**Robotic lawn mower for family gardens**

**Who and why**
- Home owners with up to 2,000 m² of lawn who want it kept short without mowing.
- Our garden brand sells it through dealers, and a contract manufacturer builds it. Dealers service it.

**Volume**
- 15,000 a year.

**Mowing**
- Cuts a strip at least 200 mm wide.
- Cutting height is set by the machine, from 25 mm or lower to at least 80 mm.
- Covers 2,000 m² at least every second day, charging included.
- Climbs a 45% slope.

**Size and mass**
- Drives through a 650 mm gap between beds.
- At most 800 mm long and 330 mm high, to pass under shrubs and benches.
- At most 17 kg. One person carries it with one hand.

**Works with**
- Our dock, which supplies 29 V DC at 5 A. The dock's contacts will be placed to suit the mower.
- A buried boundary wire, which it must not cross.
- The owner's phone, at home and away. It can also be set at the machine, and its status shows from across the garden.

**Safety**
- IEC 60335-2-107 applies.
- It notices a collision from any side, and being lifted.
- A stop control on top works even if one electrical channel fails.
- The blades stand still within 2 s of a stop or a lift.
- The front takes a 50 N push without damage.

**Environment and care**
- Outdoors all season in sun, rain, wet clippings and fertiliser. Hosed clean: IPX5.
- The owner changes blades with one common hand tool.
- A dealer reaches the electronics without cutting or prising bonded parts.

**Open**
- Layout, materials, processes and suppliers.

**Design reasoning**

**What the slope, the dock and the lawn demand**

I plan for 15.2 kg, or 149 N. On a 45% slope (24.2°) the pull is 149 × 0.41 = 61 N, plus about 13 N of rolling resistance: 74 N. The other loads are a 50 N push on the nose, stones at the blades, and the hose.

**1. Drive at the tail, casters at the nose.** Two driven wheels steer by their speed difference. About two thirds of the weight sits on them, 90 N on the slope. With the centre of mass near axle height, climbing shifts another 61 × 125/335 = 23 N onto them. They then need a friction of 74/113 = 0.66. With driven wheels in front, the same shift leaves 67 N, and they would need 1.1. Rear drive wins.

**2. A loose shell over a sealed chassis.** A rigid shell with a touch bar is simpler, but feels only the front. Here the shell stands on four ball-ended posts. A stiff spring under each ball bends in a collision, with about 10 mm of float. Two magnets in the shell move over three-axis Hall sensors, one toward the nose and one beside the drive axle, so a turn of the shell is seen too. Under each spring a plunger rises up to 10 mm when the shell is lifted, and takes its magnet from a sensor inside the lid. A strap on the shell lies under the chassis's handle, so a hand that lifts the mower there lifts the shell first. All six sensors stay dry.

**3. One disc with three swinging blades.** Blade tips at radius 120 cut 240 mm. Two smaller discs would need a second motor and seal. A rigid bar would take a stone's full blow; a pivoted blade gives way. At 2,400 rpm the tips run at 30 m/s, and each 2.6 g blade pulls 0.0026 × 0.103 × 251² = 17 N on its screw. The guard reaches 4 mm below the blades. Its front is a comb with 8 mm slots, which let grass in and keep a 12 mm test finger out.

**4. Move the cutter, not the mower.** Raising the chassis on its wheels means lifting more than 100 N. The cutter weighs about 19 N. Its motor stands in a cup that slides on two 10 mm rods, driven by an M10 × 1.5 screw. The cutter hangs 86 mm ahead of the rods on 37 mm bushes, which adds 2 × 0.2 × 19 × 86/37 = 18 N of friction. With the bellows I allow 50 N; the drive is rated for 120 N. The thread's 3° lead angle is self-locking. A rubber bellows seals the cup over its 70 mm of travel.

**5. Wheel drives.** Each wheel needs 74 × 0.125/2 = 4.6 N m. A 30 W brushless motor with a 100:1 planetary gearbox gives 6 N m, 12 at peak, at 35 rpm (0.46 m/s). The wheel's middle is 28 mm outside the outer 6001 bearing, and the bearings are 16 mm apart. A 49 N wheel load puts 49 × 44/16 = 135 N on the outer one, against a static rating above 2 kN. The 12 mm stainless shaft drives the wheel by a 17 mm hexagon.

Shorted windings only slow a turning wheel: with them alone a stopped mower could creep down the 45% slope, or run down it once the battery is flat. So each motor has a spring-applied brake at its inner end, which holds without current. The slope asks 61 × 0.125/2 = 3.8 N m of each wheel, or 0.038 N m at the motor. The brake holds 0.1 N m, which is 10 N m at the wheel and below the gearbox's peak.

**6. Casters from one bent rod.** An 8 mm stainless rod is swivel, arm and axle. With the whole nose on one caster and a threefold shock, 150 N acts 46 mm from the outer of the two upper bends: 6.9 N m, or 137 MPa. Annealed 304 yields above 200. At any angle the wheel clears the blade guard by about 18 mm.

**7. The dock sets the pack.** At 29 V, six cells in series would see 4.8 V each, and eight would never fill. Seven see 4.1 V, less the drop of two diodes. Three in parallel give 25.2 V × 7.5 Ah = 189 Wh. The pack lies between the two wheel motors, where it loads the driven wheels. Two nickel-plated bronze strips on a tower at the nose meet the dock's contacts.

**8. A stop with two channels.** The red button presses two switches. Each clears its own latch, and either latch shorts the windings of the cutter and both wheels and cuts the current that keeps the wheel brakes open. The disc's inertia is about 0.0013 kg m², so a steady 0.25 N m would stop it in 0.0013 × 251/0.25 = 1.3 s.

**9. One dry room.** The chassis halves meet on a sponge strip, squeezed from 3.5 to 2.4 mm by 16 screws. Caster bearings stand outside this room. O-rings, lip seals and five bellows close most of the other openings, the display window is bonded in, and a membrane vent evens out the pressure.

**Making 15,000 sets**
- At this volume moulds suit all the large pieces. Most have 3.5 mm walls and 1° of draft.
- ASA for the sunlit shell and lid, since it resists UV; PP for the bumpers, which must bend.
- PP-GF30 for the lower chassis and wheels; PA6-GF30 for motor cup and disc; PBT-GF30 for motor flanges and height frame, which must hold their size. TPE treads are moulded onto the wheels.
- ABS V0 round the cells, because it is flame-retardant.
- Blades are stamped from 420 stainless, hardened and ground on both long edges, so the disc can run either way.
- The lift strap is stamped from 3 mm aluminium; shaft, lead screw, nut and disc hub are turned.
- Bought: motors, gearboxes, brakes, cells, touchscreen, radio module, bearings, seals and standard screws.

**Leads**
- Leads run forward from the main board at the tail to the cutter, its height drive and the nose. The cutter motor's leads have a loop for its travel.
- The charging and light leads pass the floor through M12 and M8 plugs, which can't be swapped.
- One looped lead joins the lid to the main board, so the lid can be laid aside.

**Assembly and service**
1. Fit sockets, switch, guide rods and bellows to the lower chassis.
2. Fit the height unit, then lower the cutter over rods and screw. Spin on the nut; add tower, guard and disc.
3. Fit wheel drives from outside, then casters, boards and battery.
4. Build up the lid, plug it in, close it on its seal and test for leaks. Fit the wheels.
5. Build the shell upside down, snap it onto its four balls and plug in its two leads. Screw the lift strap on from below.

Service runs backwards: the strap's two screws, two plugs, four snaps, 16 rim screws.

**Check against the brief**
- Volume: suited to 15,000 a year; not costed.
- Cut width: met, 240 mm.
- Cutting height: met, 20 to 90 mm.
- 2,000 m² every second day: to be tested. At the 7 A that motors and wheel brakes are rated for, a charge lasts 1.1 h, and refilling takes at least 1.5 h. That allows about 10 h of mowing a day at 400 m²/h, or 4,000 m² with overlaps.
- 45% slope: torque met, 4.6 of 6 N m; grip not shown, as 0.66 is more than handbooks give plain tyres on grass. The treads' 8 mm lugs must make up the rest, to be tested on wet grass; if they slip, they must be higher, or more weight must go onto the drive wheels. Where level ground meets the slope in a sharp kink, the lift strap's rear edge reaches 186 × 0.41 + 56 × 0.91 = 127 mm below the axle, 2 mm more than the wheel. By that sum it scrapes, so the handle, the strap and its screw heads must move up or forward together; whether it trips the lift sensors is to be tested. The nose strikes even earlier: the bumper band's lower edge reaches 186 × 0.41 − 5 × 0.91 = 72 mm from the casters' axle toward the slope, and the casters only 50. The band must rise, the casters move forward, or the buyer rule out such kinks.
- 650 mm gap: met, 548 mm wide. The nose swings on a 0.53 m radius, so the mower backs out of a narrow passage.
- Length and height: met, 720 and 296 mm.
- Mass: met, 15.2 kg.
- One-hand carrying: a handle at the tail, with about 28 mm for fingers; comfort and strength to be tested.
- Dock: seven cells in series and a 12 A plug suit its 29 V and 5 A; docking and charging to be tested.
- Boundary wire, phone link, screen and light: provided by two coils, a radio module, a touchscreen and a light strip; to be tested.
- Collision from any side: to be tested. Side float at the tail is only 8 mm, to keep the panels off the wheels.
- Lift: to be tested, at the shell and at the handle. A bare handle wouldn't raise the shell, and the tilt sensor can't trip below the slope's 24.2°, when the drive wheels can be 335 × 0.41 = 137 mm up on level ground, or higher if the nose points uphill, with the blades turning. The strap lies 10.2 mm under the handle, too near for a 12 mm test finger to pass between. As the shell tips about its front posts, the rear plungers rise 10.2 × 329/412 = 8.1 of their 10 mm before the strap meets the handle; what the bumper bends comes off that.
- Two-channel stop: two switches and two latches are provided; to be tested with single faults.
- Blades still in 2 s: not shown. The 1.3 s need steady braking, but it fades as the disc slows; the run-down has to be worked out from the windings' data, with the sensors' delay after a lift, and tested.
- 50 N push: to be tested. It runs from the bumper band through four screws to the charging housing, through four more to the nose, and through the nose's ribs to the chassis.
- IPX5 and IEC 60335-2-107: to be tested. Rim screws are up to 149 mm apart at the casters; I'd look for leaks there first.
- Season outdoors: ASA suits the sun, but the outer PP parts and the PC light strip need UV-stabilised grades. How fertiliser attacks the zinc-plated blade screws, the aluminium and the 420 stainless is to be tested before their coatings are settled.
- Blade change: met, one 3 mm hex key.
- Dealer access: met for the boards; shell and lid come off by snaps, plugs and screws. The touchscreen is bonded to its window, so it is replaced with the lid. That stays open: the buyer must be asked, or the window screwed in.

Two trade-offs remain. Bearing seats are moulded to size, not bored, so their grip scatters; shoulders, clips and nuts locate the bearings as well. The brakes also lock the wheels of a mower that is switched off, so it is carried, or wheeled on its casters by the handle.

The brakes can hold only as well as the tyres grip. Nose-down on the 45% slope the drive wheels carry only 90 − 23 = 67 N and need a friction of 61/67 = 0.91, so plain tyres would slide. The lugs or added weight must be sized for this case too; whether they then slide on wet grass is to be tested.

design.py (build123d, millimetres) builds the pieces and their assembly, and ends with product, the parts list, where each made piece names the folder of its shop programs. Its other words: bodies: what moves as one, the first standing still; joins: how the copies of a body hold; joints: a tree, each at 0 in the pose drawn; stops: copies that meet at the end of a range; loops: pins that close a linkage; couples: gears, screws, belts and cables; followers: pushed along until they touch; rolls: how it runs on the floor; springs: their two ends; cables: drawn only; order: each copy with the way it comes from, and how far; show: about six seconds of the product at work; along: threaded on before the wire is fixed; yearly: how many are made in a year; spec: the ratings, loads, sizes and flows of such a product; drives: what moves each axis; tools: tool points with their payload. Part 1 of 4:

FILE: design.py
from functools import cache
from math import asin, atan2, copysign, cos, degrees, hypot, pi, radians, sin, sqrt, tan

from build123d import *

# x runs from nose to tail with 0 at the drive axle; -y is the mower's left.

# ---------------------------------------------------------------- sizes: the shell
WALL = 3.5
DRAFT, PIN_DRAFT = 1.0, 0.6
# A skin: its crease lines on the left side, from the middle outward. A line: the width of its blend, then its knees as (x, y, z);
# a knee may add the length of its own blend, and the line's width there.
BLEND = 6
COVER = (
    # middle, corner of the brow, rim of the well, shoulder of the hump
    (60, (-334, 0, 225), (-332, 0, 255.5, 3), (-271, 0, 281, 26), (-208, 0, 295.5), (62, 0, 273.5), (133, 0, 267.5), (186, 0, 232.5)),
    (9, (-334, -86, 225), (-332, -78, 255, 3), (-271, -74, 278, 26), (-208, -68, 295), (62, -40, 273.5), (133, -36, 267.5), (186, -40, 232.5)),
    (7, (-199, -180, 225), (-191, -174, 265, 3), (-156, -150, 277, 18), (-120, -124, 288), (64, -112, 273), (133, -68, 267.5), (186, -70, 232.5)),
    (9, (-187, -193, 210), (-180, -185, 251, 3), (-146, -176, 257, 15), (-110, -165, 264, 9), (88, -128, 261), (140, -85, 263), (186, -88, 232.5)),
    # valley, crest of the fender, outer edge of its bevel, hem
    (6, (-167, -226, 152), (-150, -226, 188, 3), (-131, -200, 220, 15), (-111, -176, 251, 12), (95, -138, 253), (146, -100, 259), (186, -106, 232.5)),
    (5, (-176, -254, 143), (-153, -248, 170, 3), (-118, -239, 210, 15), (-61, -225, 277, 32), (76, -221, 269, 16), (140, -168, 263), (186, -158, 232.5)),
    (5, (-149, -269, 143), (-126, -266, 165, 3), (-84, -261, 205, 15), (-26, -254, 261, 32), (80, -252, 259, 22), (148, -186, 255), (188, -174, 229)),
    (5, (-120, -272, 115), (-100, -271, 122, 3), (-62, -269, 135, 15), (-10, -266, 160, 32), (132, -257, 208, 22), (182, -208, 206), (204, -186, 205)),
)
NOSE = (
    # floor and rim of the tower's recess, front corner, side corner
    (5, (-477, -55, 96), (-472, -55, 135), (-469, -54, 163, 8), (-426, -47, 201, 22), (-371, -38, 229, 4), (-255, -30, 240.1)),
    (4, (-492, -68, 96), (-486, -68, 135), (-481, -67, 168, 8), (-428, -60, 206, 26), (-371, -49, 230, 3), (-255, -45, 240.1)),
    (14, (-485, -144, 96), (-477, -133, 135), (-469, -121, 170, 4), (-422, -113, 204, 26), (-371, -104, 230, 3, 7), (-250, -80, 240.6)),
    (4, (-360, -217, 96), (-362, -205, 135), (-367, -187, 183, 3), (-328, -174, 212, 20), (-288, -161, 237.3, 6), (-235, -98, 241.9)),
    # front and back of the cheek's floor, hem behind its rear wall
    (3, (-336, -234, 96), (-309, -193, 126, 3), (-354, -186, 181, 3), (-311, -176, 212, 20), (-270, -162, 238.8, 6), (-225, -102, 242.8)),
    (3, (-226, -249, 96), (-241, -194, 130, 3), (-195, -185, 208, 3), (-204, -173, 227, 8), (-213, -162, 243.8, 4), (-185, -108, 246.3)),
    (5, (-207, -270, 96), (-197, -257, 116), (-154, -229, 158, 3), (-168, -203, 212, 8), (-186, -180, 246.2, 4), (-165, -120, 248)),
)
TAIL = (
    # two lobes across the back
    (8, (176, -110, 243), (194, -110, 213, 4), (194, -110, 203, 4), (187, -110, 171, 4), (200, -110, 152, 4),
     (200, -110, 136), (199, -110, 99), (191, -110, 82), (130, -110, 68)),
    (5, (176, -136, 243), (193, -136, 213, 4), (193, -136, 203, 4), (186, -136, 171, 4), (199, -136, 152, 4),
     (197, -136, 134), (195, -136, 103), (183, -134, 80), (130, -134, 68)),
    # the diagonal step beside the lower lobe
    (3, (175, -153, 243), (191, -153, 213, 4), (191, -153, 203, 4), (185, -153, 171, 4), (197, -153, 152, 4),
     (191, -155, 129, 4), (187, -155, 101, 4), (173, -153, 78, 4), (130, -153, 68)),
    (3, (173, -164, 243), (188, -164, 214, 4), (188, -164, 203, 4), (182, -164, 172, 4), (192, -164, 156, 4),
     (182, -162, 133, 4), (179, -162, 105, 4), (163, -161, 78, 4), (130, -165, 69)),
    # corner and wheel house
    (3, (160, -190, 243), (169, -193, 226, 4), (171, -193, 212, 4), (171, -193, 188, 4), (172, -193, 177, 4),
     (171, -193, 160, 4), (163, -195, 131, 4), (149, -190, 91, 4), (133, -190, 73)),
    (3, (152, -202, 243), (158, -203, 227, 4), (159, -204, 212, 4), (159, -204, 190, 4), (159, -204, 177, 4),
     (159, -204, 160, 4), (156, -204, 134, 4), (142, -202, 98, 4, 5), (128, -203, 80, 4, 5)),
    (3, (60, -208, 243), (60, -209, 227), (60, -209, 212), (60, -209, 190), (60, -209, 177),
     (60, -209, 160), (60, -209, 134), (60, -208, 100), (60, -208, 74)),
)
# A faceted body: its edge radius, then its facets on the left side as (x, y, z, turn, lean).
# turn: 0 looks ahead, 90 left, 180 back; lean: 0 stands upright, 90 looks at the sky.
BROW = (16, (-332, 0, 252, 0, 4), (-214, -168, 231, 55, 14), (0, 0, 300, 0, 90), (-100, 0, 0, 180, 2), (0, 0, 120, 0, -90))
FENDER = (12, (-153, -232, 176, 28, 41), (-131, -255, 177, 62, 31), (-55, -263, 180, 91, 6), (-300, -255, 67, 79, 3), (-200, -273, 70, 90, 4),
          (98, -250, 236, 111, 24), (159, -206, 229, 136, 38), (178, -170, 225, 168, 6), (0, 0, 280, 0, 90), (0, -110, 200, 270, 3), (0, 0, 20, 0, -90))
SILL = (5, (-300, -255, 67, 79, 3), (-274, -256, 84, 76, 22), (-275, -242, 100, 78, 62), (0, 0, 104, 0, 90),
        (-200, -273, 70, 90, 4), (-380, 0, 0, 0, 2), (-150, 0, 0, 180, 2), (0, 0, 20, 0, -90))
TOWER = (4.5, (-514, 0, 110, 0, 6), (-501, -32, 215, 86, 5), (0, 0, 250, 0, 90), (-374, 0, 230, 180, 2), (0, 0, 60, 0, -90))
TOWER_TOP, CHANNEL, CHANNEL_DEPTH = ((-501, 0, 218.5, 0, 82), (-410, 0, 231, 180, 88)), ((-530, -12), (-370, -22)), 3
SHOULDER = (4.5, (-505, -42, 150, 30, 7), (-498, -51, 150, 87, 10), (-491, -35, 187, 42, 45), (-455, -36, 199, 80, 52),
            (-509, 0, 110, 0, 6), (0, 0, 216, 0, 90), (-390, 0, 0, 180, 2), (0, 0, 60, 0, -90))
RAMPS = ((-371, 0, 126, 180, 61), (-380, -203, 126, 109, 61), (-388, -220, 119, 89, 34))  # where the ledge drops to the sills

SKIRT, SILL_TOP, BAND_TOP, LEDGE_TOP = 55, 104, 113, 126
BAND_PLAN, BAND_RADIUS = ((-521, -45), (-509, -152), (-384, -241), (-250, -262)), 55
BAND_STEPS = ((SKIRT, 0), (92, 1), (100, 3), (109, 3.5), (BAND_TOP, 7))  # height, inset
CASTER_ROOM = ((-402, -168), (-372, -213), (-330, -224))  # keeps the band's flange off the casters as the shell floats
BAND_NOTCH = ((-50, 119), (-42, 104))  # (y, z) of the dip in the band's top edge at the tower's foot
LEDGE_STEPS = ((SKIRT, 3), (112, 7.5), (119, 12), (LEDGE_TOP, 28))
# Seams and edges as seen from the side, (x, z).
BAND_END = ((-341, SKIRT), (-346, 79), (-398, BAND_TOP))
SILL_SEAM = (*BAND_END[:2], (-333, SILL_TOP), (-335, 130))
COVER_SEAM = ((-166, 176), (-1, 185), (20, 227), (146, 251), (173, 233), (182, 243))
ARCH = ((-144, SKIRT), (-126, 61), (18, 172), (38, 205), (165, 227))
LIP = ((-340, 251), (-244, 256.5), (-243, 230))
UPPER_TRIM = (LIP[1], (-190, 261), (-154, 192), (-153, 177), (-170, 176.5), (-207, 244.5), (-243, 241.4))
TRIM_T, TRIM_PAD = 2, 4  # the lower trim's thickness; the pad on the upper one's tab
TRIM_TAB = ((-226, -158), (-214, -128), (-209, -123), (-200, -123), (-195, -128), (-194, -176))
CHEEK_FOOT, TAIL_FOOT, HOUSE_EDGE = (-230, SILL_TOP + TRIM_T), ((134, 90), (152, 71)), ((140, 102), (154, 136), (155, 240))
TAIL_GROOVES, GROOVE_DEPTH = ((-166, -158, 86, 127), (-146, -138, 85, 109)), 1.2  # y and z as seen from behind
TAIL_SEAM, TAIL_TOP, WHEEL_HOUSE = 172, 237, 137
CREASE, BEVEL = ((-350, 67), (-141, 67), (9, 183), (40, 183)), 9  # below this line the side panel is bevelled inward by so many degrees
# Outlines in plan, left half.
WELL = ((-205, -67), (-116, -119), (62, -106), (123, -66))
WELL_DEPTH, WELL_LEAN = 32, 12
PLINTH, PLINTH_HEIGHT = ((-336, -84), (-245, -147)), 4.5
NOSE_HOLE = ((-274, -104), (-240, -127), (-222, -116), (-192, -118), (-190, -156), (-140, -156))
SILL_HOLE = ((-400, -196), (-310, -190), (-238, -191), (-160, -204), (-100, -214), (60, -214), (100, -TAIL_SEAM), (260, -TAIL_SEAM))
LOWER_TRIM = ((-309, -191), (-309, -226), (-298, -239), (-219, -250), (-150, -226), (-150, -207), (-238, -192))
BADGE, BADGE_RECESS = ((-290, -42), (-280, -56), (-260, -52), (-258, -40)), 1.8
STRIP_X, STRIP_LENGTH, STRIP_T, STRIP_TIP, STRIP_LIP = -454, 88, 0.76, 5, 3.4
STRIP_INNER, STRIP_OUTER = 3.5, 2.5  # its flat reaches so far to each side of the tower's edge
STRIP_TABS, TAB_WIDTH, TAB_BEND, CLINCH, CLINCH_BEND = (-30, 30), 6, 1.6, 3, 0.5
TAB_LENGTH = WALL - CLINCH_BEND + pi / 2 * (CLINCH_BEND + STRIP_T / 2) + CLINCH  # before it is clinched

# Thread-forming screws as (diameter, pilot, clearance, boss), and where they sit on the left side, (x, y, seat)
BIG, SMALL = (3.9, 3.12, 4.4, 7.8), (2.9, 2.32, 3.3, 5.8)
BAND_SCREWS = ((-480, -92, BAND_TOP), (-420, -174, BAND_TOP))
LEDGE_SCREWS = ((-444, -143, LEDGE_TOP), (-397, -172, LEDGE_TOP))
SILL_SCREWS = ((-296, -197, SILL_TOP), (-250, -198, SILL_TOP))
DECK_SCREW, TRIM_SCREW = (-285, -64, 250), (-204, -132, 260.6)
PANEL_SCREWS = ((-142, -226, 172), (118, -212, 238))
TAIL_SCREWS = ((148, -50, 231), (146, -136, 231), (86, -159, 231))
TAIL_TAB, TAIL_GUSSETS = 2.5, (18, 18, 70)  # thickness of the tab under each, and how deep its gussets reach
WELL_SCREWS = ((-164, -100, 268), (0, -118, 257))
LIGHT_SCREW, LIGHT_BOARD_SCREW = (-320, -44, 243), (-301, -45, 245.2)

# ---------------------------------------------------------------- sizes: wheels
AXLE_Z, TRACK = 125, 432
TREAD_R, RIM_R, RING_R, TREAD_HALF = 117, 113, 110, 20
LUGS, LUG_WIDTH = 20, 11  # in each of two staggered rows
SPOKES, FACE_Z, FACE_WALL, POCKET_Z, WEB_Z, HUB_Z = 5, 26, 2.4, 9, 6, -14
FACE_SCREW_R, CAP_R, CAP_Z, CAP_BARB, CAP_DRAIN = 60, 41, 16, 0.5, (32, 3)  # the drain's distance from the middle, and its size
POCKET = (2, (0, 0, POCKET_Z, 0, -90), (80, 0, POCKET_Z, 0, -54), (80, -17, POCKET_Z, 62, -35), (0, 0, 34, 0, 90), (125, 0, 0, 180, 0))  # between two spokes
FACE_DIMPLE = (8, 4, 0.9)  # in the inner wall of each pocket: how far up that wall, size of its floor, and depth
CASTER_R, CASTER_HALF, CASTER_X, CASTER_COVER_R, CASTER_SCREW_R = 50, 20, -335, 45.5, 26
CASTER_Y, TRAIL = 128, 28
STEM_D, STEM_BEND, STEM_KNEE, STEM_REACH, STEM_TOP, STEM_TIP = 8, 12, 111, 36, 182, -17.5
STEM_THREADS = (14, 12.5)  # lengths at the top and at the tip
SWIVEL_BEARINGS, CASTER_BEARINGS = (133, 163), (-7, 7)  # lower faces
COLLAR_L = 6  # the two collars that are swaged onto each stem

# ---------------------------------------------------------------- sizes: chassis and console
CHASSIS, CHASSIS_R = ((-418, -52), (-392, -84), (-338, -84), (-296, -132), (-80, -132), (-56, -156), (110, -156), (134, -132)), 14
SUMP_Z, FLOOR_Z, RIM_Z, LID_Z, SUMP_X = 82, 122, 170, 190, -46
GROOVE, LIP_OUT, GROOVE_Z, CORNER = 4.4, 7, 166, 1.8  # CORNER: the inside radius where two walls meet
HANDLE, HANDLE_Y = (160, 178, 104), 55  # the carrying handle under the tail: front, back and top of its bar; its two arms
RIM_SCREWS = ((-429.5, 0), (145.5, 0), (-414, -75), (-282, -143.5), (-190, -143.5), (-98, -143.5), (-47, -167.5), (92, -167.5), (145.5, -100))
HOOD = (10, (-200, 0, 252, 180, 85.4), (-232, 0, 190, 0, 6), (-200, -80, 190, 49, 6), (0, -101, 190, 90, 5), (125, 0, 190, 180, 5), (0, 0, 150, 0, -90))
POD = (5, (-109, 0, 282, 180, 85.4), (-82, -75, 280, 99, 32), (-96, -66, 281, 36, 22), (-113, 0, 280, 0, 3), (62, -54, 268, 128, 20),
       (84, 0, 266, 180, 12), (0, -90, 245, 90, 4), (0, 0, 205, 0, -90))
VISOR = (5, (-125, 0, 281.5, 0, 90), (-135, 0, 280, 0, 63), (-125, -50, 280, 88, 22), (-170, -48, 262, 55, 25), (-117, 0, 280, 180, 3),
         (-186, 0, 254, 0, 10), (0, 0, 205, 0, -90))
CONSOLE_Z, HATCH_END, HATCH_WALL, HINGE, HATCH_SWING = 258, 38, 2.4, (-104, 272), 95
HATCH_RIBS, RIB_LENGTH, RIB_HALF = (-98, -58, -18), 32, 47
HINGE_LUGS, HINGE_EARS, HINGE_PIN, PIN_LENGTH, HINGE_STOP, CATCH = (35, 42), (31.5, 38.5, 45.5), 3, 16, 4.4, (14, 0)
LUG_T, FRICTION_RING, NOTCH_EDGE = 3.6, (3, 1, 0.35), 27  # an O-ring's bore and cord and its recess in the outer lug; x of the hatch's edge in the finger notch
BUTTON, BUTTON_STEMS, BUTTON_SKIRT = ((45, -42), (54, -53), (69, -50), (77, -36)), ((61, -9), (61, 9)), CONSOLE_Z + 4
BUTTON_PIVOT, BUTTON_ARM_Y, BUTTON_LUGS, BUTTON_SWING = (20, 261.5), 38, (33.8, 42.2), 4
BUTTON_FOOT, STOP_SWITCH, SWITCH_STROKE = 249, (6, 3.8, 7.3), 3.5  # the switch's side, its height, and its height over the plunger
STEM_SEAL, SPRING_SEAT = (9.6, 2), BUTTON_PIVOT[1] + 1.6  # recess of each stem's O-ring, level with the pivot; top of the washer that closes it
SCREEN_X, SCREEN = -32, (64, 77, 4)
WINDOW = (SCREEN[0] + 15, SCREEN[1] + 15, 4, 1.5)  # length, width, corner, thickness
RAIN_PINS, VENT = ((100, -8), (100, 8)), (-370, 0)
PLUG_Z, PLUG_TAIL, MAIN_SWITCH = -27, 24, (62, 104)
LEAD_SOCKETS = {"Charge": (-402, -16, 12), "Light": (-402, 16, 8)}  # x, y and thread: neither plug fits the other's socket

# ---------------------------------------------------------------- sizes: wheel drives, measured outward from the flange's seat
SEAT_Y, FLANGE_SCREW, FLANGE_T, SPIGOT_D = 168, 25, 4, 51
GEARBOX_D, GEARBOX_L, GEARBOX_PCD, WHEEL_MOTOR_D, WHEEL_MOTOR_L, WHEEL_RATIO = 45, 50, 39, 42, 62, 100
BRAKE_D, BRAKE_L = 32, 16  # the power-off brake at the inner end of each wheel motor
SHAFT_BEARINGS, SEAL_Z, SHAFT_SHOULDER, SHAFT_END, SHAFT_TAIL = (0, 16), 24, 53.8, 69, -14
HEXAGON = (17, 34, 50.5)  # across flats, from, to

# ---------------------------------------------------------------- sizes: cutter, measured up from the blades
CUT_HEIGHT, CUT_LOW, CUT_HIGH, CUT_WIDTH, DISC_X = 75, 20, 90, 240, -178
BLADE_L, BLADE_W, BLADE_T, BLADE_EYE, BLADES = 35, 18, 0.61, 9, 3
PIVOT_R = CUT_WIDTH / 2 - (BLADE_L - BLADE_EYE)
DISC_R, DISC_LOW, DISC_TOP, HUB_PCD = 104, 1.2, 11, 30
CUP_Z, CUP_TOP, CUP_R, CUP_SCREW_R, CUTTER_D, CUTTER_L, CUTTER_PCD = 24, 146, 40.5, 33.5, 57, 76, 38
MOTOR_SEAL = (46, 1.5, 1.15)  # the O-ring's bore and cord, and the depth of its groove
COLLAR_R, COLLAR_Z, FRAME_Z = 57, 150, 152  # heights above the lawn
SCREW_X, ROD_Y, ROD_D, ROD_L, ROD_PLAY, BUSH, LEAD = -92, 36, 10, 130, 0.2, (111, 148), 1.5
ROD_FOOT, ROD_FITS, TOWER_UNDER = 117.5, (-0.08, 0.1), 243  # above the lawn; the rods are pressed into the chassis and slip into the tower
ARM_RIBS, ARM_RIB_Z = ((24, 26), (37, 44.5)), (136.5, 152.5)  # y of each rib at the cup and where it turns in to a bush; their lower and upper edges
NECK, NECK_SQUEEZE = (2.5, 6), 0.45  # wall and depth of the bellows' neck in the collar
INSERT = (7, 7.5, 9.5, 1)  # of each blade: diameter and length of its knurled shank and of its flange
GUARD_LOW, COMB = -4, (8, 7.5, 13)  # the guard's lower edge; width, pitch in degrees and number of the slots that let the grass in
KEY, KEY_DEPTH, KEY_Z, SLEEVE = (2, 10), 1.2, -15, (6, 10, 0.8)  # the motor shaft's key; a flanged sleeve's shank, flange and flange thickness
MODULE, GEAR_TEETH, PINION_TEETH, GEAR_Z, GEAR_FACE = 1, 40, 20, 138, 7
PINION_X = SCREW_X + MODULE * (GEAR_TEETH + PINION_TEETH) / 2
FRAME_SCREWS, HOME, DOWEL, DOWEL_D = ((-226, -48), (-150, -62)), (-114, 36), (SCREW_X, -66), 4
SLOT_PLAY, ROD_END_PLAY = 0.6, 0.8
TOWER_SCREWS = tuple((SCREW_X + dx, DOWEL[1]) for dx in (-14, 14))

# ---------------------------------------------------------------- sizes: shell mounts, measured up from the lid
MOUNTS, MOUNT_EARS, MOUNT_WELL, MOUNT_LIFT, FLOAT = ((-243, -94), (86, -126)), 17, 20, 10, 10
PLUNGER_D, BALL_D, BALL_CORE, BALL_Z, STALK, SPIGOT = 12, 12, 4.2, 51.5, (7.5, 35.5), (8, 7)  # a spigot's diameter and length
CAP_SEAL = (23, 1.5, 1.15)  # the O-ring under each mount cap: bore, cord and the depth of its groove
MOUNT_TILT = degrees(asin(FLOAT / (BALL_Z - sum(STALK) / 2)))
BUMPS, BUMP_Z, BUMP_MAGNET = ((-292, 0), (30, -126)), 4, (10, 5)  # a collision sensor at each end, so that no turn of the shell goes unseen
NOSE_STOP_Y, SIDE_STOP_X, TAIL_STOP_Y, STOP_REACH = 30, -256, 70, LIP_OUT + FLOAT + 0.2  # ribs of the shell that meet the chassis's rim
REAR_STOP = (114, -107, 212)  # inner lower corner of the ribs that meet the hood after 8, before a side panel reaches its wheel
LIFT_STRAP = (HANDLE[0], 187, 92, 3)  # front, back, half its length, thickness
STRAP_SCREW = (174, -84, SUMP_Z - MOUNT_LIFT - 0.2)  # the strap's top lies just so far under the handle that the shell can rise fully

# ---------------------------------------------------------------- sizes: battery and boards
CELL_D, CELL_L, CELL_PITCH, SERIES, PARALLEL, PACK = 18.4, 65, 19.6, 7, 3, (33, 119)
FRAME_RING, FRAME_Y, LINK_T, LINK_CORNER, TAB_Y, TAB_HOLE = 21.6, (18, 26), 0.3, 0.6, CELL_PITCH + 6.5, 2
PACK_HALF, PAD = CELL_PITCH + FRAME_RING / 2, (126, 8, 3)  # half the pack's height; a foam pad, which is squeezed by 1
CLAMP_SCREWS, CLAMP_Z = ((-28, -47, 100), (84, -47, 100)), PACK[1] + PACK_HALF + PAD[2] - 1
BOARD_T, HOLDER_SCREW = 1.6, (106, -72, 98)
# A board: its middle, its size and the offsets of its screws.
MAIN_BOARD = ((117, 0, 144), (232, 80), (82, 34))
CUTTER_BOARD = ((-178, 98, 134), (84, 48), (37, 19))
LOOP_BOARD = ((-358, 0, 134), (44, 120), (17, 55))
PACK_BOARD = ((28, 0, CLAMP_Z + 10), (84, 56), (37, 23))
DISPLAY_BOARD = ((8, 0, 236.7), (132, 96), (36, 43))
LIGHT_BOARD = ((LIGHT_BOARD_SCREW[0], 0, LIGHT_BOARD_SCREW[2]), (72, 240), (0, -LIGHT_BOARD_SCREW[1]))
LIGHT_PLAN = ((-15, -76), (43, -116), (50, -106), (7, -76))  # its left half, from its screws' line: the front edge follows the light strip
SENSOR_BOARD = ((0, 0, LID_Z - MOUNT_WELL - 8.6), (22, 44), (0, 17))
BUMP_BOARD = ((0, 0, LID_Z - 11.2), *SENSOR_BOARD[1:])
RADIO = ((-142, 0, 249), (34, 60), (0, 25))

BEARINGS = {"6001": (12, 28, 8), "608": (8, 22, 7), "626": (6, 19, 6)}
SEAT_FIT, JOURNAL_FIT = 0.09, 0.006  # interference of a bearing in a moulded seat, and on a steel journal
LIFT_SPRING, STALK_SPRING, BUTTON_SPRING = (17.6, 0.9, MOUNT_WELL - 2.5), (12.4, 2.2, STALK[1] - STALK[0]), (10.2, 0.9, 10)  # outside, wire, fitted length
SPIGOT_CREST, SPIGOT_LAND, SPIGOT_PITCH = 9, 0.2, STALK_SPRING[1]  # the 90 degree thread for a collision spring's closed end coil
# Sockets on each board, from its middle.
BRIDGE_SOCKETS, WHEEL_BRIDGES = {"phases": (-31, 5), "halls": (-20, -18)}, {"left": (86, -8), "right": (-76, -8)}  # the three brushless motors share one layout
MAIN_SOCKETS = {"battery": (0, 30), "switch": (-17, 30), "charge": (16, 30), "cutter power": (-33, 30), "cutter control": (-58, 31), "height": (37, 31),
                "console": (62, 31), "nose": (98, 31),
                **{f"{side} {name}": (u + du, v + dv) for side, (u, v) in WHEEL_BRIDGES.items() for name, (du, dv) in BRIDGE_SOCKETS.items()}}
CUTTER_SOCKETS = {"power": (33, 4), "control": (20, -19), **BRIDGE_SOCKETS}
LOOP_SOCKETS = {"main": (10, -22), "light": (-11, 16)}
PACK_SOCKETS = {"pack": (32, 0), "plus": (-33, 12), "minus": (-33, -12), "cells": (0, 22), "thermistor": (-3, -24)}
DISPLAY_SOCKETS = {"main": (44, 0), "screen": (-50, 0), "radio": (-48, 32), "rain": (54, -40), "collision 1": (-22, -40), "collision 2": (20, -40),
                   "lift 1": (-48, -40), "lift 2": (-22, 40), "lift 3": (38, -30), "lift 4": (22, 40)}
SENSOR_SOCKET, LIGHT_LEAD = (0, 8), (1, 20)

# ---------------------------------------------------------------- shapes that many pieces use
def mirrored(half):
    """The whole outline of a plan whose left half is given from front to back."""
    return [*half, *((x, -y) for x, y in reversed(half) if y)]


def pairs(*spots):
    """Each spot on the left and its twin on the right."""
    return [(x, side * y, *rest) for x, y, *rest in spots for side in ((1, -1) if y else (1,))]


def right(left):
    return left.mirror(Plane.XZ)


def facet(x, y, z, turn, lean):
    t, n = radians(turn), radians(lean)
    return Plane((x, y, z), x_dir=(-sin(t), cos(t), 0), z_dir=(-cos(n) * cos(t), -cos(n) * sin(t), sin(n)))


def pitched(x, z, slope):
    """A plane through (x, z) that rises toward the tail by slope; plans are drawn on it with their own x."""
    return Plane((0, 0, z - x * tan(radians(slope))), x_dir=(cos(radians(slope)), 0, sin(radians(slope))), z_dir=(-sin(radians(slope)), 0, cos(radians(slope))))


def trimmed(solid, facets, inset=0.0, both=True):
    """What is left of a solid behind its facets."""
    twins = [(x, -y, z, -turn, lean) for x, y, z, turn, lean in facets if both and turn % 180]
    for f in [*facets, *twins]:
        solid = solid.split(facet(*f).offset(-inset), Keep.BOTTOM).solid()
    return solid


@cache
def faceted(body, inset=0.0, both=True):
    """A block trimmed to its facets, with all edges rounded; inset takes that much off all round."""
    radius, *facets = body
    return trimmed(Solid.make_box(1000, 800, 600, Plane((-650, -400, -100))), facets, radius, both).offset_3d([], radius - inset, kind=Kind.ARC)


@cache
def skin(creases, inset=0.0):
    """The control points of a skin: each knee, and eight round it where its blends run out; inset takes that much off."""
    left = [[(Vector(x, y, z), (*more, BLEND)[0], (*more[1:], width)[0]) for x, y, z, *more in knees] for width, *knees in creases]
    lines = left[::-1] + [[(Vector(p.X, -p.Y, p.Z), *blends) for p, *blends in line] for line in left if line[0][0].Y]

    def control(i, di, k, dk):
        knee, length, width = lines[i][k]
        u = di and min(width / (lines[i + di][k][0] - knee).length, 0.45)
        v = dk and min(length / (lines[i][k + dk][0] - knee).length, 0.45)
        normals, mitre = [], Vector()
        for si in [di] if di else [s for s in (-1, 1) if 0 <= i + s < len(lines)]:
            for sk in [dk] if dk else [s for s in (-1, 1) if 0 <= k + s < len(lines[i])]:
                aside, along = lines[i + si][k][0] - knee, lines[i][k + sk][0] - knee
                twist = lines[i + si][k + sk][0] - knee - aside - along
                normals.append((along + twist * u).cross(aside + twist * v).normalized() * si * sk)
        for _ in range(20 if inset else 0):
            mitre += sum((n * (1 - n.dot(mitre)) for n in normals), Vector()) / len(normals)
        return knee + aside * u + along * v + twist * u * v - mitre * inset

    def stations(count):
        return [(n, d) for n in range(count) for d in ((-1, 0, 1) if 0 < n < count - 1 else (0,))]

    return [[control(*i, *k) for k in stations(len(lines[0]))] for i in stations(len(lines))]


def between(outer, inner):
    """The solid between two skins, which run straight from crease to crease and are blended across each."""
    def spans(points):
        return [points[n:n + count] for k in range(0, len(points), 3) for n, count in ((k, 2), (k + 1, 3)) if n + count <= len(points)]

    def hems(grid):
        return grid[0], grid[-1], [line[0] for line in grid], [line[-1] for line in grid]

    grids = [outer, inner, *zip(hems(outer), hems(inner))]
    return Solid(Shell([Face.make_bezier_surface(patch) for grid in grids for strip in spans(grid) for patch in zip(*map(spans, strip))]))


def layer(creases, outer=0.0, inner=WALL):
    """A skin thickened from one inset to another."""
    return between(skin(creases, outer), skin(creases, inner))


@cache
def lump(creases, inset=0.0, base=Plane.XY):
    """All that lies between a skin and a plane."""
    grid = skin(creases, inset)
    return between(grid, [[p.project_to_plane(base) for p in line] for line in grid])


def rounded(corners, radius=0.0, inset=0.0):
    """A polygon with round corners, drawn in by inset."""
    points = [Vector(*c) for c in corners]
    way = copysign(1, sum(a.cross(b).Z for a, b in zip(points, points[1:] + points[:1])))
    arcs, ends = [], []
    for before, corner, after in zip(points[-1:] + points, points, points[1:] + points[:1]):
        a, b = (corner - before).normalized(), (after - corner).normalized()
        na, nb = (Vector(-v.Y, v.X) * way for v in (a, b))
        side, mitre = copysign(1, a.cross(b).Z * way), (na + nb) / (1 + na.dot(nb))
        centre, r = corner + mitre * side * radius, side * radius - inset
        ends.append((centre - na * r, centre - nb * r) if radius else (corner + mitre * inset,) * 2)
        arcs.append([Edge.make_three_point_arc(ends[-1][0], centre - mitre.normalized() * r, ends[-1][1])] if radius else [])
    return Face(Wire([e for arc, p, q in zip(arcs, ends, ends[1:] + ends[:1]) for e in (*arc, Edge.make_line(p[1], q[0]))]))


def stepped(corners, radius, steps, inset=0.0, at=Plane.XY):
    """A plan with round corners, lofted straight through steps of (height, inset)."""
    return Solid.make_loft([at.offset(z) * rounded(corners, radius, d + inset).outer_wire() for z, d in steps], ruled=True)


def drafted(corners, z0, z1, radius=0.0, draft=DRAFT, inset=0.0, at=Plane.XY):
    """A plan at z0 that narrows by its draft on the way to z1."""
    return stepped(corners, radius, ((z0, 0), (z1, abs(z1 - z0) * tan(radians(draft)))), inset, at)


def oblong(x0, x1, y0, y1):
    return [(x0, y0), (x1, y0), (x1, y1), (x0, y1)]


def across(outline, y0=-300, y1=300, inset=0.0, radius=0.0):
    """A side outline (x, z), drawn through from y0 to y1."""
    return Solid.extrude(Plane.XZ.offset(-y0) * rounded(outline, radius, inset), (0, y1 - y0, 0))


def cone(x, y, z0, z1, d, draft=0.0):
    """A round of diameter d at z0 that widens by its draft on the way to z1."""
    at, h = Plane((x, y, z0), x_dir=(1, 0, 0), z_dir=(0, 0, z1 - z0)), abs(z1 - z0)
    return Solid.make_cone(d / 2, d / 2 + h * tan(radians(draft)), h, at) if draft else Solid.make_cylinder(d / 2, h, at)


def pilot(x, y, seat, root, screw=BIG):
    return cone(x, y, seat, root, screw[1], -PIN_DRAFT)


def boss(x, y, seat, root, screw=BIG, cored=None):
    """A screw boss with its mouth at seat, cored down to the wall that it grows from, or only so deep."""
    return cone(x, y, seat, root, screw[3], PIN_DRAFT) - pilot(x, y, seat, seat + cored if cored else root, screw)


def rib(a, b, root, tip, thick=2.0):
    """A rib from a to b in plan, thick at its tip, with draft toward its root."""
    a, b = Vector(*a), Vector(*b)
    side = Vector(a.Y - b.Y, b.X - a.X).normalized() * thick / 2
    return drafted([tuple(p)[:2] for p in (a - side, b - side, b + side, a + side)], tip, root, 0, -PIN_DRAFT)


def well(x, y, seat, root, wall=0.0, screw=BIG):
    """A hollow post that brings a screw's head up to a boss: its outside, or with wall the room in it."""
    return cone(x, y, seat + copysign(wall, root - seat), root, 2 * screw[0] + 7.4 - 1.5 * wall, 1.5)


def flat_tab(x, y, top, length, thick=WALL):
    """A tab that is drawn along x, for a screw at (x, y); it reaches back by length."""
    at = Plane((x, y, top - thick / 2), x_dir=(0, 1, 0), z_dir=(1, 0, 0))
    return stepped(oblong(-9, 9, -thick / 2, thick / 2), 0, [(z, -(z - 4) * tan(radians(PIN_DRAFT))) for z in (-7, length)], at=at)


def slotted_tab(x, y, top, length):
    return flat_tab(x, y, top, length) - drafted([(x - 12, y - 2.4), (x + 2.2, y - 2.1), (x + 2.2, y + 2.1), (x - 12, y + 2.4)], top - 5, top + 2, 2, 0)


def holes(spots, screw=BIG, reach=4):
    return [cone(x, y, z - reach, z + reach, screw[2]) for x, y, z in spots]


def turned(*profile, radius=0.0, inset=0.0):
    """A profile of (radius, z) revolved about z."""
    return Solid.revolve(Plane.XZ * rounded(profile, radius, inset), 360, Axis.Z)


def block(x0, x1, y0, y1, z0, z1):
    return Solid.make_box(x1 - x0, y1 - y0, z1 - z0, Plane((x0, y0, z0)))


def tube(outside, bore, z0, z1):
    return turned(*oblong(bore / 2, outside / 2, z0, z1))


def around(solid, count, start=0):
    return [solid.rotate(Axis.Z, start + 360 * k / count) for k in range(count)]


def ring_of(radius, count, start=0):
    return [(radius * cos(radians(start + 360 * k / count)), radius * sin(radians(start + 360 * k / count))) for k in range(count)]


def hexagon(across_flats):
    return ring_of(across_flats / sqrt(3), 6)


def prism(across_flats, z0, z1):
    return drafted(hexagon(across_flats), z0, z1, 0, 0)


# ---------------------------------------------------------------- the skin, from which the shell's panels are cut
HUMP_TOP, NOSE_TOP = pitched(-208, 295, -4.6), pitched(-371, 230, 5)
BELOW_COVER = [(-400, 0), (-400, 163), *COVER_SEAM, (260, COVER_SEAM[-1][1]), (260, 0)]
BELOW_ARCH = [(-600, 0), (-600, SKIRT), *ARCH, (260, 229), (260, 0)]
AHEAD_OF_SILL = [(-600, 0), (-330, 0), *SILL_SEAM, (-347, 300), (-600, 300)]
LIGHT_WINDOW = [(-340, 230), *LIP]


def plinth(inset=0.0):
    """The light strip stands on it."""
    return stepped(mirrored(PLINTH), 8, ((-2 - 2 * inset, -2 - inset / 2), (PLINTH_HEIGHT - inset, 0)), inset, NOSE_TOP)


@cache
def band(inset=0.0):
    steps = [(SKIRT - inset, 0), *((z - inset * (z > 105), d) for z, d in BAND_STEPS[1:])]
    notch = drafted([*BAND_NOTCH, *((-y, z) for y, z in reversed(BAND_NOTCH))], -530, -465 + inset, 0, 0, -inset, Plane.YZ)
    body = trimmed(stepped(mirrored(BAND_PLAN), BAND_RADIUS, steps, inset) - notch, RAMPS[-1:], inset - 2)
    (x0, z0), (x1, z1) = BAND_END[1:]
    return trimmed(body, [(x0, 0, z0, 180, degrees(atan2(x0 - x1, z1 - z0)))], inset)


@cache
def ledge(inset=0.0):
    steps = [(z - inset * drop, d + inset * (1 - drop) ** 0.5) for (z, d), drop in zip(LEDGE_STEPS, (0, 0.4, 0.8, 1))]
    return trimmed(stepped(mirrored(BAND_PLAN), BAND_RADIUS, steps), RAMPS, inset)


@cache
def flank(inset=0.0):
    """The left fender and sill."""
    return (faceted(FENDER, inset, False) + faceted(SILL, inset, False)).split(Plane.XZ.offset(150), Keep.TOP)


def well_throat():
    return stepped(mirrored(WELL), 18, ((-WELL_DEPTH, WELL_LEAN), (3, -1)), at=HUMP_TOP)


def socket_screws():
    return [(x + side * MOUNT_EARS, y, LID_Z + BALL_Z + WALL) for x, y in pairs(*MOUNTS) for side in (-1, 1)]


def magnet_post(x, y, root):
    """Hangs from the shell and holds a magnet over a collision sensor."""
    d, thick, tip = *BUMP_MAGNET, LID_Z + BUMP_Z
    return cone(x, y, tip, root, d + 3.4, PIN_DRAFT) - cone(x, y, tip, tip + thick, d + 0.15) - cone(x, y, tip, root, d - 0.6, -PIN_DRAFT)


def strip_places():
    """The middle of each charging strip, on the tower's upper edge; y points inward."""
    top, side = facet(*TOWER_TOP[0]), facet(*TOWER[2])
    edge = top.intersect(side)
    along, middle = edge.direction * copysign(1, edge.direction.X), edge.intersect(Plane.YZ.offset(STRIP_X))
    return [Plane(middle, along, top.z_dir).location, Plane((middle.X, -middle.Y, middle.Z), (-along.X, along.Y, -along.Z), top.z_dir).location]


# ---------------------------------------------------------------- the shell
def make_bumper_band():
    with BuildPart() as part:
        add(band())
        add(band(WALL), mode=Mode.SUBTRACT)
        add(drafted(mirrored([*BAND_PLAN[:3], (-200, -270)]), SKIRT, 120, 70, inset=44), mode=Mode.SUBTRACT)
        add(drafted(mirrored(CASTER_ROOM), SKIRT, 120, 10), mode=Mode.SUBTRACT)
        add(across(AHEAD_OF_SILL), mode=Mode.INTERSECT)
        add(holes(pairs(*BAND_SCREWS)), mode=Mode.SUBTRACT)
    return part.part


def make_charging_housing():
    """The ledge round the nose, with the tower that carries the charging strips."""
    def tower(inset):
        x, _, z, _, lean = TOWER_TOP[0]
        channel = stepped(mirrored(CHANNEL), 0, ((-CHANNEL_DEPTH, 0), (2 + inset, -4)), -inset, pitched(x, z - inset, 90 - lean))
        body = trimmed(faceted(TOWER, inset), TOWER_TOP, inset) + faceted(SHOULDER, inset) - channel
        return body.split(Plane.XY.offset(100), Keep.TOP).solid()

    leg = STRIP_INNER + TAB_BEND
    slots = [stepped(oblong(x - TAB_WIDTH / 2, x + TAB_WIDTH / 2, leg, leg + STRIP_T), 0, ((-WALL - 0.5, -0.25), (0.5, -1.45))) for x in STRIP_TABS]
    with BuildPart() as room:
        add([ledge(WALL), tower(WALL)])
        add([boss(*s, 130) for s in pairs(*BAND_SCREWS)], mode=Mode.SUBTRACT)
    with BuildPart() as part:
        add(tower(0))
        add(lump(NOSE), mode=Mode.SUBTRACT)
        add(ledge())
        add(room.part, mode=Mode.SUBTRACT)
        add(band(), mode=Mode.SUBTRACT)
        add(lump(NOSE) & drafted(oblong(-520, -300, -62, 62), 100, 130), mode=Mode.SUBTRACT)
        add(drafted(mirrored([(-436, -88), (-384, -150), (-362, -196), (-300, -204)]), SKIRT - 5, 130, 10), mode=Mode.SUBTRACT)
        add(across(AHEAD_OF_SILL), mode=Mode.INTERSECT)
        add(holes(pairs(*LEDGE_SCREWS)) + [pilot(*s, LEDGE_TOP - 2.6) for s in pairs(*BAND_SCREWS)], mode=Mode.SUBTRACT)
        add([place * slot for place in strip_places() for slot in slots], mode=Mode.SUBTRACT)
    return part.part


def make_nose_shell():
    """Two hollow cheeks, a recess for the charging tower, and the plinth of the light strip."""
    x, y, z = TRIM_SCREW
    posts = [(s, BIG) for s in pairs(DECK_SCREW, (x, y, z - TRIM_PAD))] + [(s, SMALL) for s in pairs(LIGHT_SCREW)]
    hanging = [boss(*s, 200) for s in pairs(*LEDGE_SCREWS)] + [boss(x, y, z + TRIM_T, 160) for x, y, z in pairs(*SILL_SCREWS)] + [magnet_post(*BUMPS[0], 250)]
    hanging += [rib((-490, y), (x, y), 240, GROOVE_Z - 2) for x, y in pairs((CHASSIS[0][0] - STOP_REACH, NOSE_STOP_Y))]
    hanging += [rib((x, 1.6 * y), (x, y), 250, GROOVE_Z - 2) for x, y in pairs((SIDE_STOP_X, CHASSIS[3][1] - STOP_REACH))]
    along_trims = [(LOWER_TRIM[0][0] - 0.4, 90), (LOWER_TRIM[0][0] - 0.2, CHEEK_FOOT[1]), CHEEK_FOOT, *UPPER_TRIM[4:6], (UPPER_TRIM[5][0], 260)]
    end = across([*along_trims, (-100, 260), (-100, 90)], -300, -150)
    inside = lump(NOSE, WALL / 2) + plinth(WALL / 2)
    with BuildPart() as part:
        add(layer(NOSE))
        add(plinth())
        add(plinth(WALL), mode=Mode.SUBTRACT)
        add(Compound([well(*s, 228, 0, screw) for s, screw in posts] + [boss(*s, 230, SMALL) for s in pairs(LIGHT_BOARD_SCREW)]) - inside)
        add([well(*s, 225, WALL, screw) for s, screw in posts], mode=Mode.SUBTRACT)
        add(Compound(hanging) & inside)
        add([pilot(x, y, z, z - 10, SMALL) for x, y, z in pairs(LIGHT_BOARD_SCREW)], mode=Mode.SUBTRACT)
        split(bisect_by=Plane.XY.offset(SILL_TOP))
        add([ledge() & across(AHEAD_OF_SILL), block(-520, -410, -250, 250, 0, LEDGE_TOP), end, right(end)], mode=Mode.SUBTRACT)
        add(drafted(mirrored(NOSE_HOLE), 254, 205, 5, 4), mode=Mode.SUBTRACT)
        add([hole for s, screw in posts for hole in holes([s], screw)], mode=Mode.SUBTRACT)
        add(drafted(oblong(-460, -400, -23, 23), 160, 225, 8, -DRAFT), mode=Mode.SUBTRACT)  # behind the tower, for the leads
    return part.part


def bevel(on, start, end, angle):
    """The plane that leaves a facet of the left side at a line (x, z) and dips in below it."""
    plane = facet(*on)
    a, b = (plane.intersect(Axis((x, 0, z), (0, 1, 0))) for x, z in (start, end))
    return Plane(a, z_dir=plane.z_dir.rotate(Axis((0, 0, 0), b - a), angle))


def panel_bevels():
    """What the bevels along the skirt and the wheel arch take off the left side panel."""
    fender, sill, side = FENDER[3:6]
    room = kept = block(CREASE[0][0], CREASE[-1][0], -290, -225, SKIRT - 1, CREASE[-1][1] + 2)
    for on, k in ((sill, 0), (side, 0), (side, 1), (fender, 1)):
        kept = kept.split(bevel(on, *CREASE[k:k + 2], BEVEL), Keep.BOTTOM)
    return room - kept - room.split(bevel(fender, *CREASE[2:], BEVEL + 3), Keep.BOTTOM).split(Plane.XY.offset(AXLE_Z))


@cache
def make_left_side_panel():
    (x0, y0, _), (x1, y1, _) = PANEL_SCREWS
    tabs = [drafted(corners, 270, 160, 6, inset=-1) for corners in (oblong(x0 - 60, x0 + 11, y0 - 60, y0 + 11), oblong(x1 - 11, x1 + 80, y1 - 60, y1 + 11))]
    with BuildPart() as room:
        add(flank(WALL))
        add([tab - across(BELOW_COVER, inset=WALL) for tab in tabs], mode=Mode.SUBTRACT)
        add(block(x0, 200, -300, -160, 160, 270) - faceted(FENDER, WALL + 5, False) - across(BELOW_COVER, inset=WALL), mode=Mode.SUBTRACT)  # a flange along the seam
        add([well(x, y, z - WALL, z + 14) for x, y, z in PANEL_SCREWS], mode=Mode.SUBTRACT)
    with BuildPart() as part:
        add(flank())
        add(room.part, mode=Mode.SUBTRACT)
        add(across(BELOW_COVER), mode=Mode.INTERSECT)
        add([across(BELOW_ARCH), across(AHEAD_OF_SILL)], mode=Mode.SUBTRACT)
        add(panel_bevels(), mode=Mode.SUBTRACT)
        add(drafted(mirrored(SILL_HOLE), 90, 270, 0, 0.6), mode=Mode.SUBTRACT)
        add([well(x, y, z - WALL, z + 14, WALL) for x, y, z in PANEL_SCREWS], mode=Mode.SUBTRACT)
        add(holes(SILL_SCREWS + PANEL_SCREWS), mode=Mode.SUBTRACT)
    return part.part


def make_top_cover():
    """The hump round the console, and two fenders whose bevels sweep up and over the wheels."""
    screws = pairs(DECK_SCREW, TRIM_SCREW, *PANEL_SCREWS, *TAIL_SCREWS, *WELL_SCREWS) + socket_screws()
    stops = [rib((x, y), (x, 1.2 * y), 280, z, 1.8) for x, y, z in pairs(REAR_STOP)]
    with BuildPart() as part:
        add(layer(COVER))
        add([across(BELOW_COVER), across([(-340, 120), LIP[0], *UPPER_TRIM[:4], (-150, 120)]), well_throat()], mode=Mode.SUBTRACT)
        add(drafted(mirrored(BADGE), 260, 290, 2, -DRAFT) - lump(COVER, BADGE_RECESS), mode=Mode.SUBTRACT)
        add(Compound([*(boss(*s, s[2] + 50) for s in screws), *stops, magnet_post(*BUMPS[1], 280)]) & lump(COVER, WALL / 2))
    return part.part


def make_console_surround():
    """The black well round the console; its upper edge lies against the top cover."""
    with BuildPart() as part:
        add(stepped(mirrored(WELL), 18, ((1 - WELL_DEPTH, WELL_LEAN - 3), (2, -3.3)), at=HUMP_TOP))
        add([well(x, y, z - WALL, 300) for x, y, z in pairs(*WELL_SCREWS)])
        add(lump(COVER, WALL), mode=Mode.INTERSECT)
        add(well_throat(), mode=Mode.SUBTRACT)
        add([well(x, y, z - WALL, 300, WALL) for x, y, z in pairs(*WELL_SCREWS)], mode=Mode.SUBTRACT)
        add(holes(pairs(*WELL_SCREWS)), mode=Mode.SUBTRACT)
    return part.part


def bumper_bracket(x, y, top, deep):
    """A tab on two gussets, from its screw back to the bumper's wall."""
    back, length = HANDLE[1] - 3, 200 - x
    side = across([(x - 7, top - 1), (x - 7, top - WALL - 2), (back, top - deep), (x + length, top - deep), (x + length, top - 1)])
    webs = [drafted(oblong(-0.6, 0.6, -deep - 1, 0), -7, length, 0, -PIN_DRAFT, at=Plane((x, y + dy, top), x_dir=(0, 1, 0), z_dir=(1, 0, 0))) for dy in (-6.5, 6.5)]
    return flat_tab(x, y, top, length, TAIL_TAB).fuse(*(web & side for web in webs))


@cache
def rear_bumper_body():
    """The rear bumper without its screw holes; the walls of the wheel houses stand a little proud."""
    stops = [drafted(oblong(-1.2, 1.2, -9, 9), 0, 50, 0, -PIN_DRAFT, at=Plane((x, y, RIM_Z), x_dir=(0, 1, 0), z_dir=(1, 0, 0)))
             for x, y in pairs((CHASSIS[-1][0] + STOP_REACH, TAIL_STOP_Y))]
    brackets = [bumper_bracket(*spot, deep) for screw, deep in zip(TAIL_SCREWS, TAIL_GUSSETS) for spot in pairs(screw)]
    grooves = [drafted(oblong(*sizes), 150, 205, 0, -DRAFT, at=Plane.YZ) for sizes in TAIL_GROOVES]
    over_arch = across([(0, 198), *ARCH[3:], (260, 229), (260, 300), (0, 300)], -300, 2 - TAIL_SEAM)
    reach = HANDLE_Y + FLOAT + 6  # a hand reaches the chassis's handle through the lower lip
    with BuildPart() as part:
        add(layer(TAIL))
        add(layer(TAIL, -0.8, 1) & across([(70, HOUSE_EDGE[0][1]), *HOUSE_EDGE, (70, HOUSE_EDGE[-1][1])]))
        add([groove - lump(TAIL, GROOVE_DEPTH, Plane.YZ) for left in grooves for groove in (left, right(left))], mode=Mode.SUBTRACT)
        add(Solid.make_cylinder(WHEEL_HOUSE, 600, Plane((0, -300, AXLE_Z), z_dir=(0, 1, 0))), mode=Mode.SUBTRACT)
        add([over_arch, right(over_arch), across([(100, 50), (100, TAIL_FOOT[0][1]), *TAIL_FOOT, (TAIL_FOOT[1][0], 50)])], mode=Mode.SUBTRACT)
        add(across([(100, COVER_SEAM[-2][1] - 1.5), *COVER_SEAM[-2:], (100, 260)]), mode=Mode.SUBTRACT)
        split(bisect_by=Plane.XY.offset(TAIL_TOP), keep=Keep.BOTTOM)
        add(Compound(stops + brackets) & lump(TAIL, WALL / 2, Plane.YZ))
        add(drafted(mirrored([(140, -150), (154, -140), (155, -reach - 4), (HANDLE[1] + FLOAT + 2, -reach)]), 60, 95, 0, 0), mode=Mode.SUBTRACT)
    return part.part


def make_rear_bumper():
    with BuildPart() as part:
        add(rear_bumper_body())
        add([cone(x, y, z, z + 8.2, BIG[3], PIN_DRAFT) for x, y, z in pairs(STRAP_SCREW)])  # from the lower lip down to the lift strap
        add(holes(pairs(*TAIL_SCREWS)) + [pilot(*s, s[2] + 12) for s in pairs(STRAP_SCREW)], mode=Mode.SUBTRACT)
    return part.part


def make_lift_strap():
    """Lies under the chassis's handle, so that a hand lifts the shell before the mower; its lower edge is blunted."""
    front, back, half, thick = LIFT_STRAP
    top = STRAP_SCREW[2]
    with BuildPart() as part:
        add(stepped(oblong(front, back, -half, half), 6, ((top - thick, 0.8), (top - thick + 0.8, 0), (top, 0))))
        add(holes(pairs(STRAP_SCREW)), mode=Mode.SUBTRACT)
    return part.part


def make_light_strip():
    with BuildPart() as room:
        add(faceted(BROW, WALL) & across([(-340, 200), (-340, LIP[0][1] - 2.4), (-230, LIP[1][1] - 1.6), (-230, 200)]))
        add([boss(*s, 260, SMALL) for s in pairs(LIGHT_SCREW)], mode=Mode.SUBTRACT)
    with BuildPart() as part:
        add(faceted(BROW, 0.6) & across(LIGHT_WINDOW))
        add(room.part, mode=Mode.SUBTRACT)
        split(bisect_by=NOSE_TOP.offset(PLINTH_HEIGHT))
        add(drafted(mirrored([(-314, -80), (-230, -139)]), 225, 265, 4), mode=Mode.SUBTRACT)
        add([pilot(*s, 260, SMALL) for s in pairs(LIGHT_SCREW)], mode=Mode.SUBTRACT)
    return part.part

@cache
def make_left_upper_trim():
    """Closes the skirt between nose and top cover; the screw that joins these goes through its tab."""
    (x0, z0), (x1, z1), (x, y, z) = *UPPER_TRIM[:2], TRIM_SCREW
    with BuildPart() as part:
        add(faceted(BROW, -0.4))
        add(faceted(BROW, WALL), mode=Mode.SUBTRACT)
        add(drafted(TRIM_TAB, -2.5, 2, 0, 7, at=pitched(x0, z0, degrees(atan2(z1 - z0, x1 - x0)))) & faceted(BROW, 1))
        add(across(UPPER_TRIM, -300, TRIM_TAB[2][1] - 1), mode=Mode.INTERSECT)
        add([cone(x, y, z - TRIM_PAD / 2, end, 12, -DRAFT) for end in (z, z - TRIM_PAD)])
        add(holes([TRIM_SCREW], reach=5), mode=Mode.SUBTRACT)
    return part.part


@cache
def make_left_lower_trim():
    """Lies between the nose and the side panel, whose two sill screws go through it."""
    with BuildPart() as part:
        add(flank(-TRIM_T) & drafted(LOWER_TRIM, 90, 190, 3))
        add(flank(), mode=Mode.SUBTRACT)
        add(across(BELOW_COVER), mode=Mode.INTERSECT)
        add(holes(SILL_SCREWS), mode=Mode.SUBTRACT)
    return part.part


def make_badge():
    with BuildPart() as part:
        add(layer(COVER, 0.5, BADGE_RECESS))
        add(drafted(mirrored(BADGE), 260, 290, 2), mode=Mode.INTERSECT)
    return part.part


def strip_outline():
    """The flat of a charging strip, pointed at both ends."""
    half = STRIP_LENGTH / 2
    end = [(half - STRIP_TIP, -STRIP_OUTER), (half, STRIP_INNER - 1.5), (half, STRIP_INNER)]
    return [*end, *((-x, y) for x, y in reversed(end))]


def charging_strip(clinched):
    """Lies on z = 0; a lip goes down from its outer edge, and two tabs from its inner one."""
    t, leg = STRIP_T, STRIP_INNER + TAB_BEND
    with BuildPart() as part:
        with BuildSketch():
            Polygon(*strip_outline(), align=None)
        extrude(amount=t)
        with BuildSketch(Plane.YZ):
            with BuildLine():
                bend = TangentArc((-STRIP_OUTER, t / 2), (-STRIP_OUTER - TAB_BEND - t / 2, -TAB_BEND), tangent=(-1, 0))
                Line(bend @ 1, ((bend @ 1).X, -STRIP_LIP))
            trace(line_width=t)
        extrude(amount=STRIP_LENGTH / 2 - STRIP_TIP, both=True)
        for x in STRIP_TABS:
            with BuildSketch(Plane.YZ.offset(x)):
                with BuildLine():
                    bend = TangentArc((STRIP_INNER, t / 2), (leg + t / 2, -TAB_BEND), tangent=(1, 0))
                    if clinched:
                        shank = Line(bend @ 1, (leg + t / 2, CLINCH_BEND - WALL))
                        fold = TangentArc(shank @ 1, (leg + t + CLINCH_BEND, -WALL - t / 2), tangent=(0, -1))
                        Line(fold @ 1, fold @ 1 + (CLINCH, 0))
                    else:
                        Line(bend @ 1, (leg + t / 2, -TAB_LENGTH))
                trace(line_width=t)
            extrude(amount=TAB_WIDTH / 2, both=True)
    return part.part


def make_charging_strip():
    """Its tabs are clinched under the tower's roof, and the lead is soldered to the front one."""
    return charging_strip(True)


def make_right_side_panel():
    return mirror(make_left_side_panel(), Plane.XZ)


def make_right_upper_trim():
    return mirror(make_left_upper_trim(), Plane.XZ)


def make_right_lower_trim():
    return mirror(make_left_lower_trim(), Plane.XZ)


# ---------------------------------------------------------------- chassis and console
OUTLINE, POD_TOP = mirrored(CHASSIS), pitched(-109, 282, -4.6)
SWIVELS = pairs((CASTER_X - TRAIL, -CASTER_Y))
SEATS = [Plane((0, side * SEAT_Y, AXLE_Z), x_dir=(1, 0, 0), z_dir=(0, side, 0)) for side in (-1, 1)]
FLANGE_SCREWS = ring_of(FLANGE_SCREW * sqrt(2), 4, 45)
RODS = pairs((SCREW_X, -ROD_Y))
SWIVEL_SEATS = ((SWIVEL_BEARINGS[0] + 7, SWIVEL_BEARINGS[0]), (SWIVEL_BEARINGS[1] - 0.2, RIM_Z))  # floor and mouth of each; the lower one carries the nose


def board_screws(board, at=(0, 0)):
    (x, y, z), _, (dx, dy) = board
    return sorted({(at[0] + x + i * dx, at[1] + y + k * dy, z) for i in (-1, 1) for k in (-1, 1)})


def pin_socket(x, y, floor, mouth, d):
    """A round pocket with its lead-in."""
    way = copysign(1, mouth - floor)
    return Pos(x, y) * turned((0, floor), (d / 2, floor), (d / 2, mouth - 0.5 * way), (d / 2 + 0.5, mouth), (0, mouth))


def pin_slot(x, y, floor, mouth, d):
    """A pocket that holds a pin along x only, and so takes up the scatter of two mouldings along y."""
    way = copysign(1, mouth - floor)
    plan = oblong(x - d / 2, x + d / 2, y - d / 2 - SLOT_PLAY, y + d / 2 + SLOT_PLAY)
    return stepped(plan, d / 2 - 0.5, ((floor, 0), (mouth - 0.5 * way, -abs(mouth - floor) * tan(radians(PIN_DRAFT))), (mouth, -0.6)))


def dowel_holes(floor, mouth, play):
    """Round on the left, a slot on the right."""
    return [hole(*at, floor, mouth, DOWEL_D + play) for hole, at in zip((pin_socket, pin_slot), pairs(DOWEL))]


def bearing_seat(x, y, floor, mouth, size):
    """The pocket of a standard bearing; it grips, and so has no draft."""
    return pin_socket(x, y, floor, mouth, BEARINGS[size][1] - SEAT_FIT)


def tub(inset):
    """The lower chassis as a lump: shallow over the cutter and casters, deep round battery and motors."""
    body = drafted(OUTLINE, RIM_Z + inset, SUMP_Z + inset, CHASSIS_R, 1.5, inset)
    body -= across([(-500, 0), (SUMP_X + 3, 0), (SUMP_X, FLOOR_Z), (-500, FLOOR_Z)], inset=-inset, radius=5)
    below = body.faces().filter_by(lambda face: face.bounding_box().max.Z < RIM_Z)
    return body.fillet(CORNER + WALL - inset, [e for e in below.edges() if sum(e in face.edges() for face in below) == 1])


def handle():
    """A channel, open above and drained, between two arms that reach from the sump up to the rim."""
    (front, back, top), wall = HANDLE, CHASSIS[-1][0]
    side = ((0, top), (0.3, SUMP_Z + 5), (1.7, SUMP_Z + 1.5), (5, SUMP_Z))
    bar = [*((back - d, z) for d, z in reversed(side)), *((front + d, z) for d, z in side)]
    arm = across([*bar[:5], (wall + LIP_OUT, RIM_Z), (wall - 9, RIM_Z), (wall - 9, SUMP_Z)])
    with BuildPart() as part:
        add(across(bar, -HANDLE_Y, HANDLE_Y))
        add([rib((wall - 8, y), (back + 1, y), RIM_Z, SUMP_Z, 2.8) & arm for y in (-HANDLE_Y, HANDLE_Y)])
        add(drafted(oblong(front + 3, back - 3, 2 - HANDLE_Y, HANDLE_Y - 2), top, SUMP_Z + WALL, 3), mode=Mode.SUBTRACT)
        add([cone((front + back) / 2, y, SUMP_Z, SUMP_Z + WALL, 5, DRAFT) for y in (9 - HANDLE_Y, HANDLE_Y - 9)], mode=Mode.SUBTRACT)
    return part.part
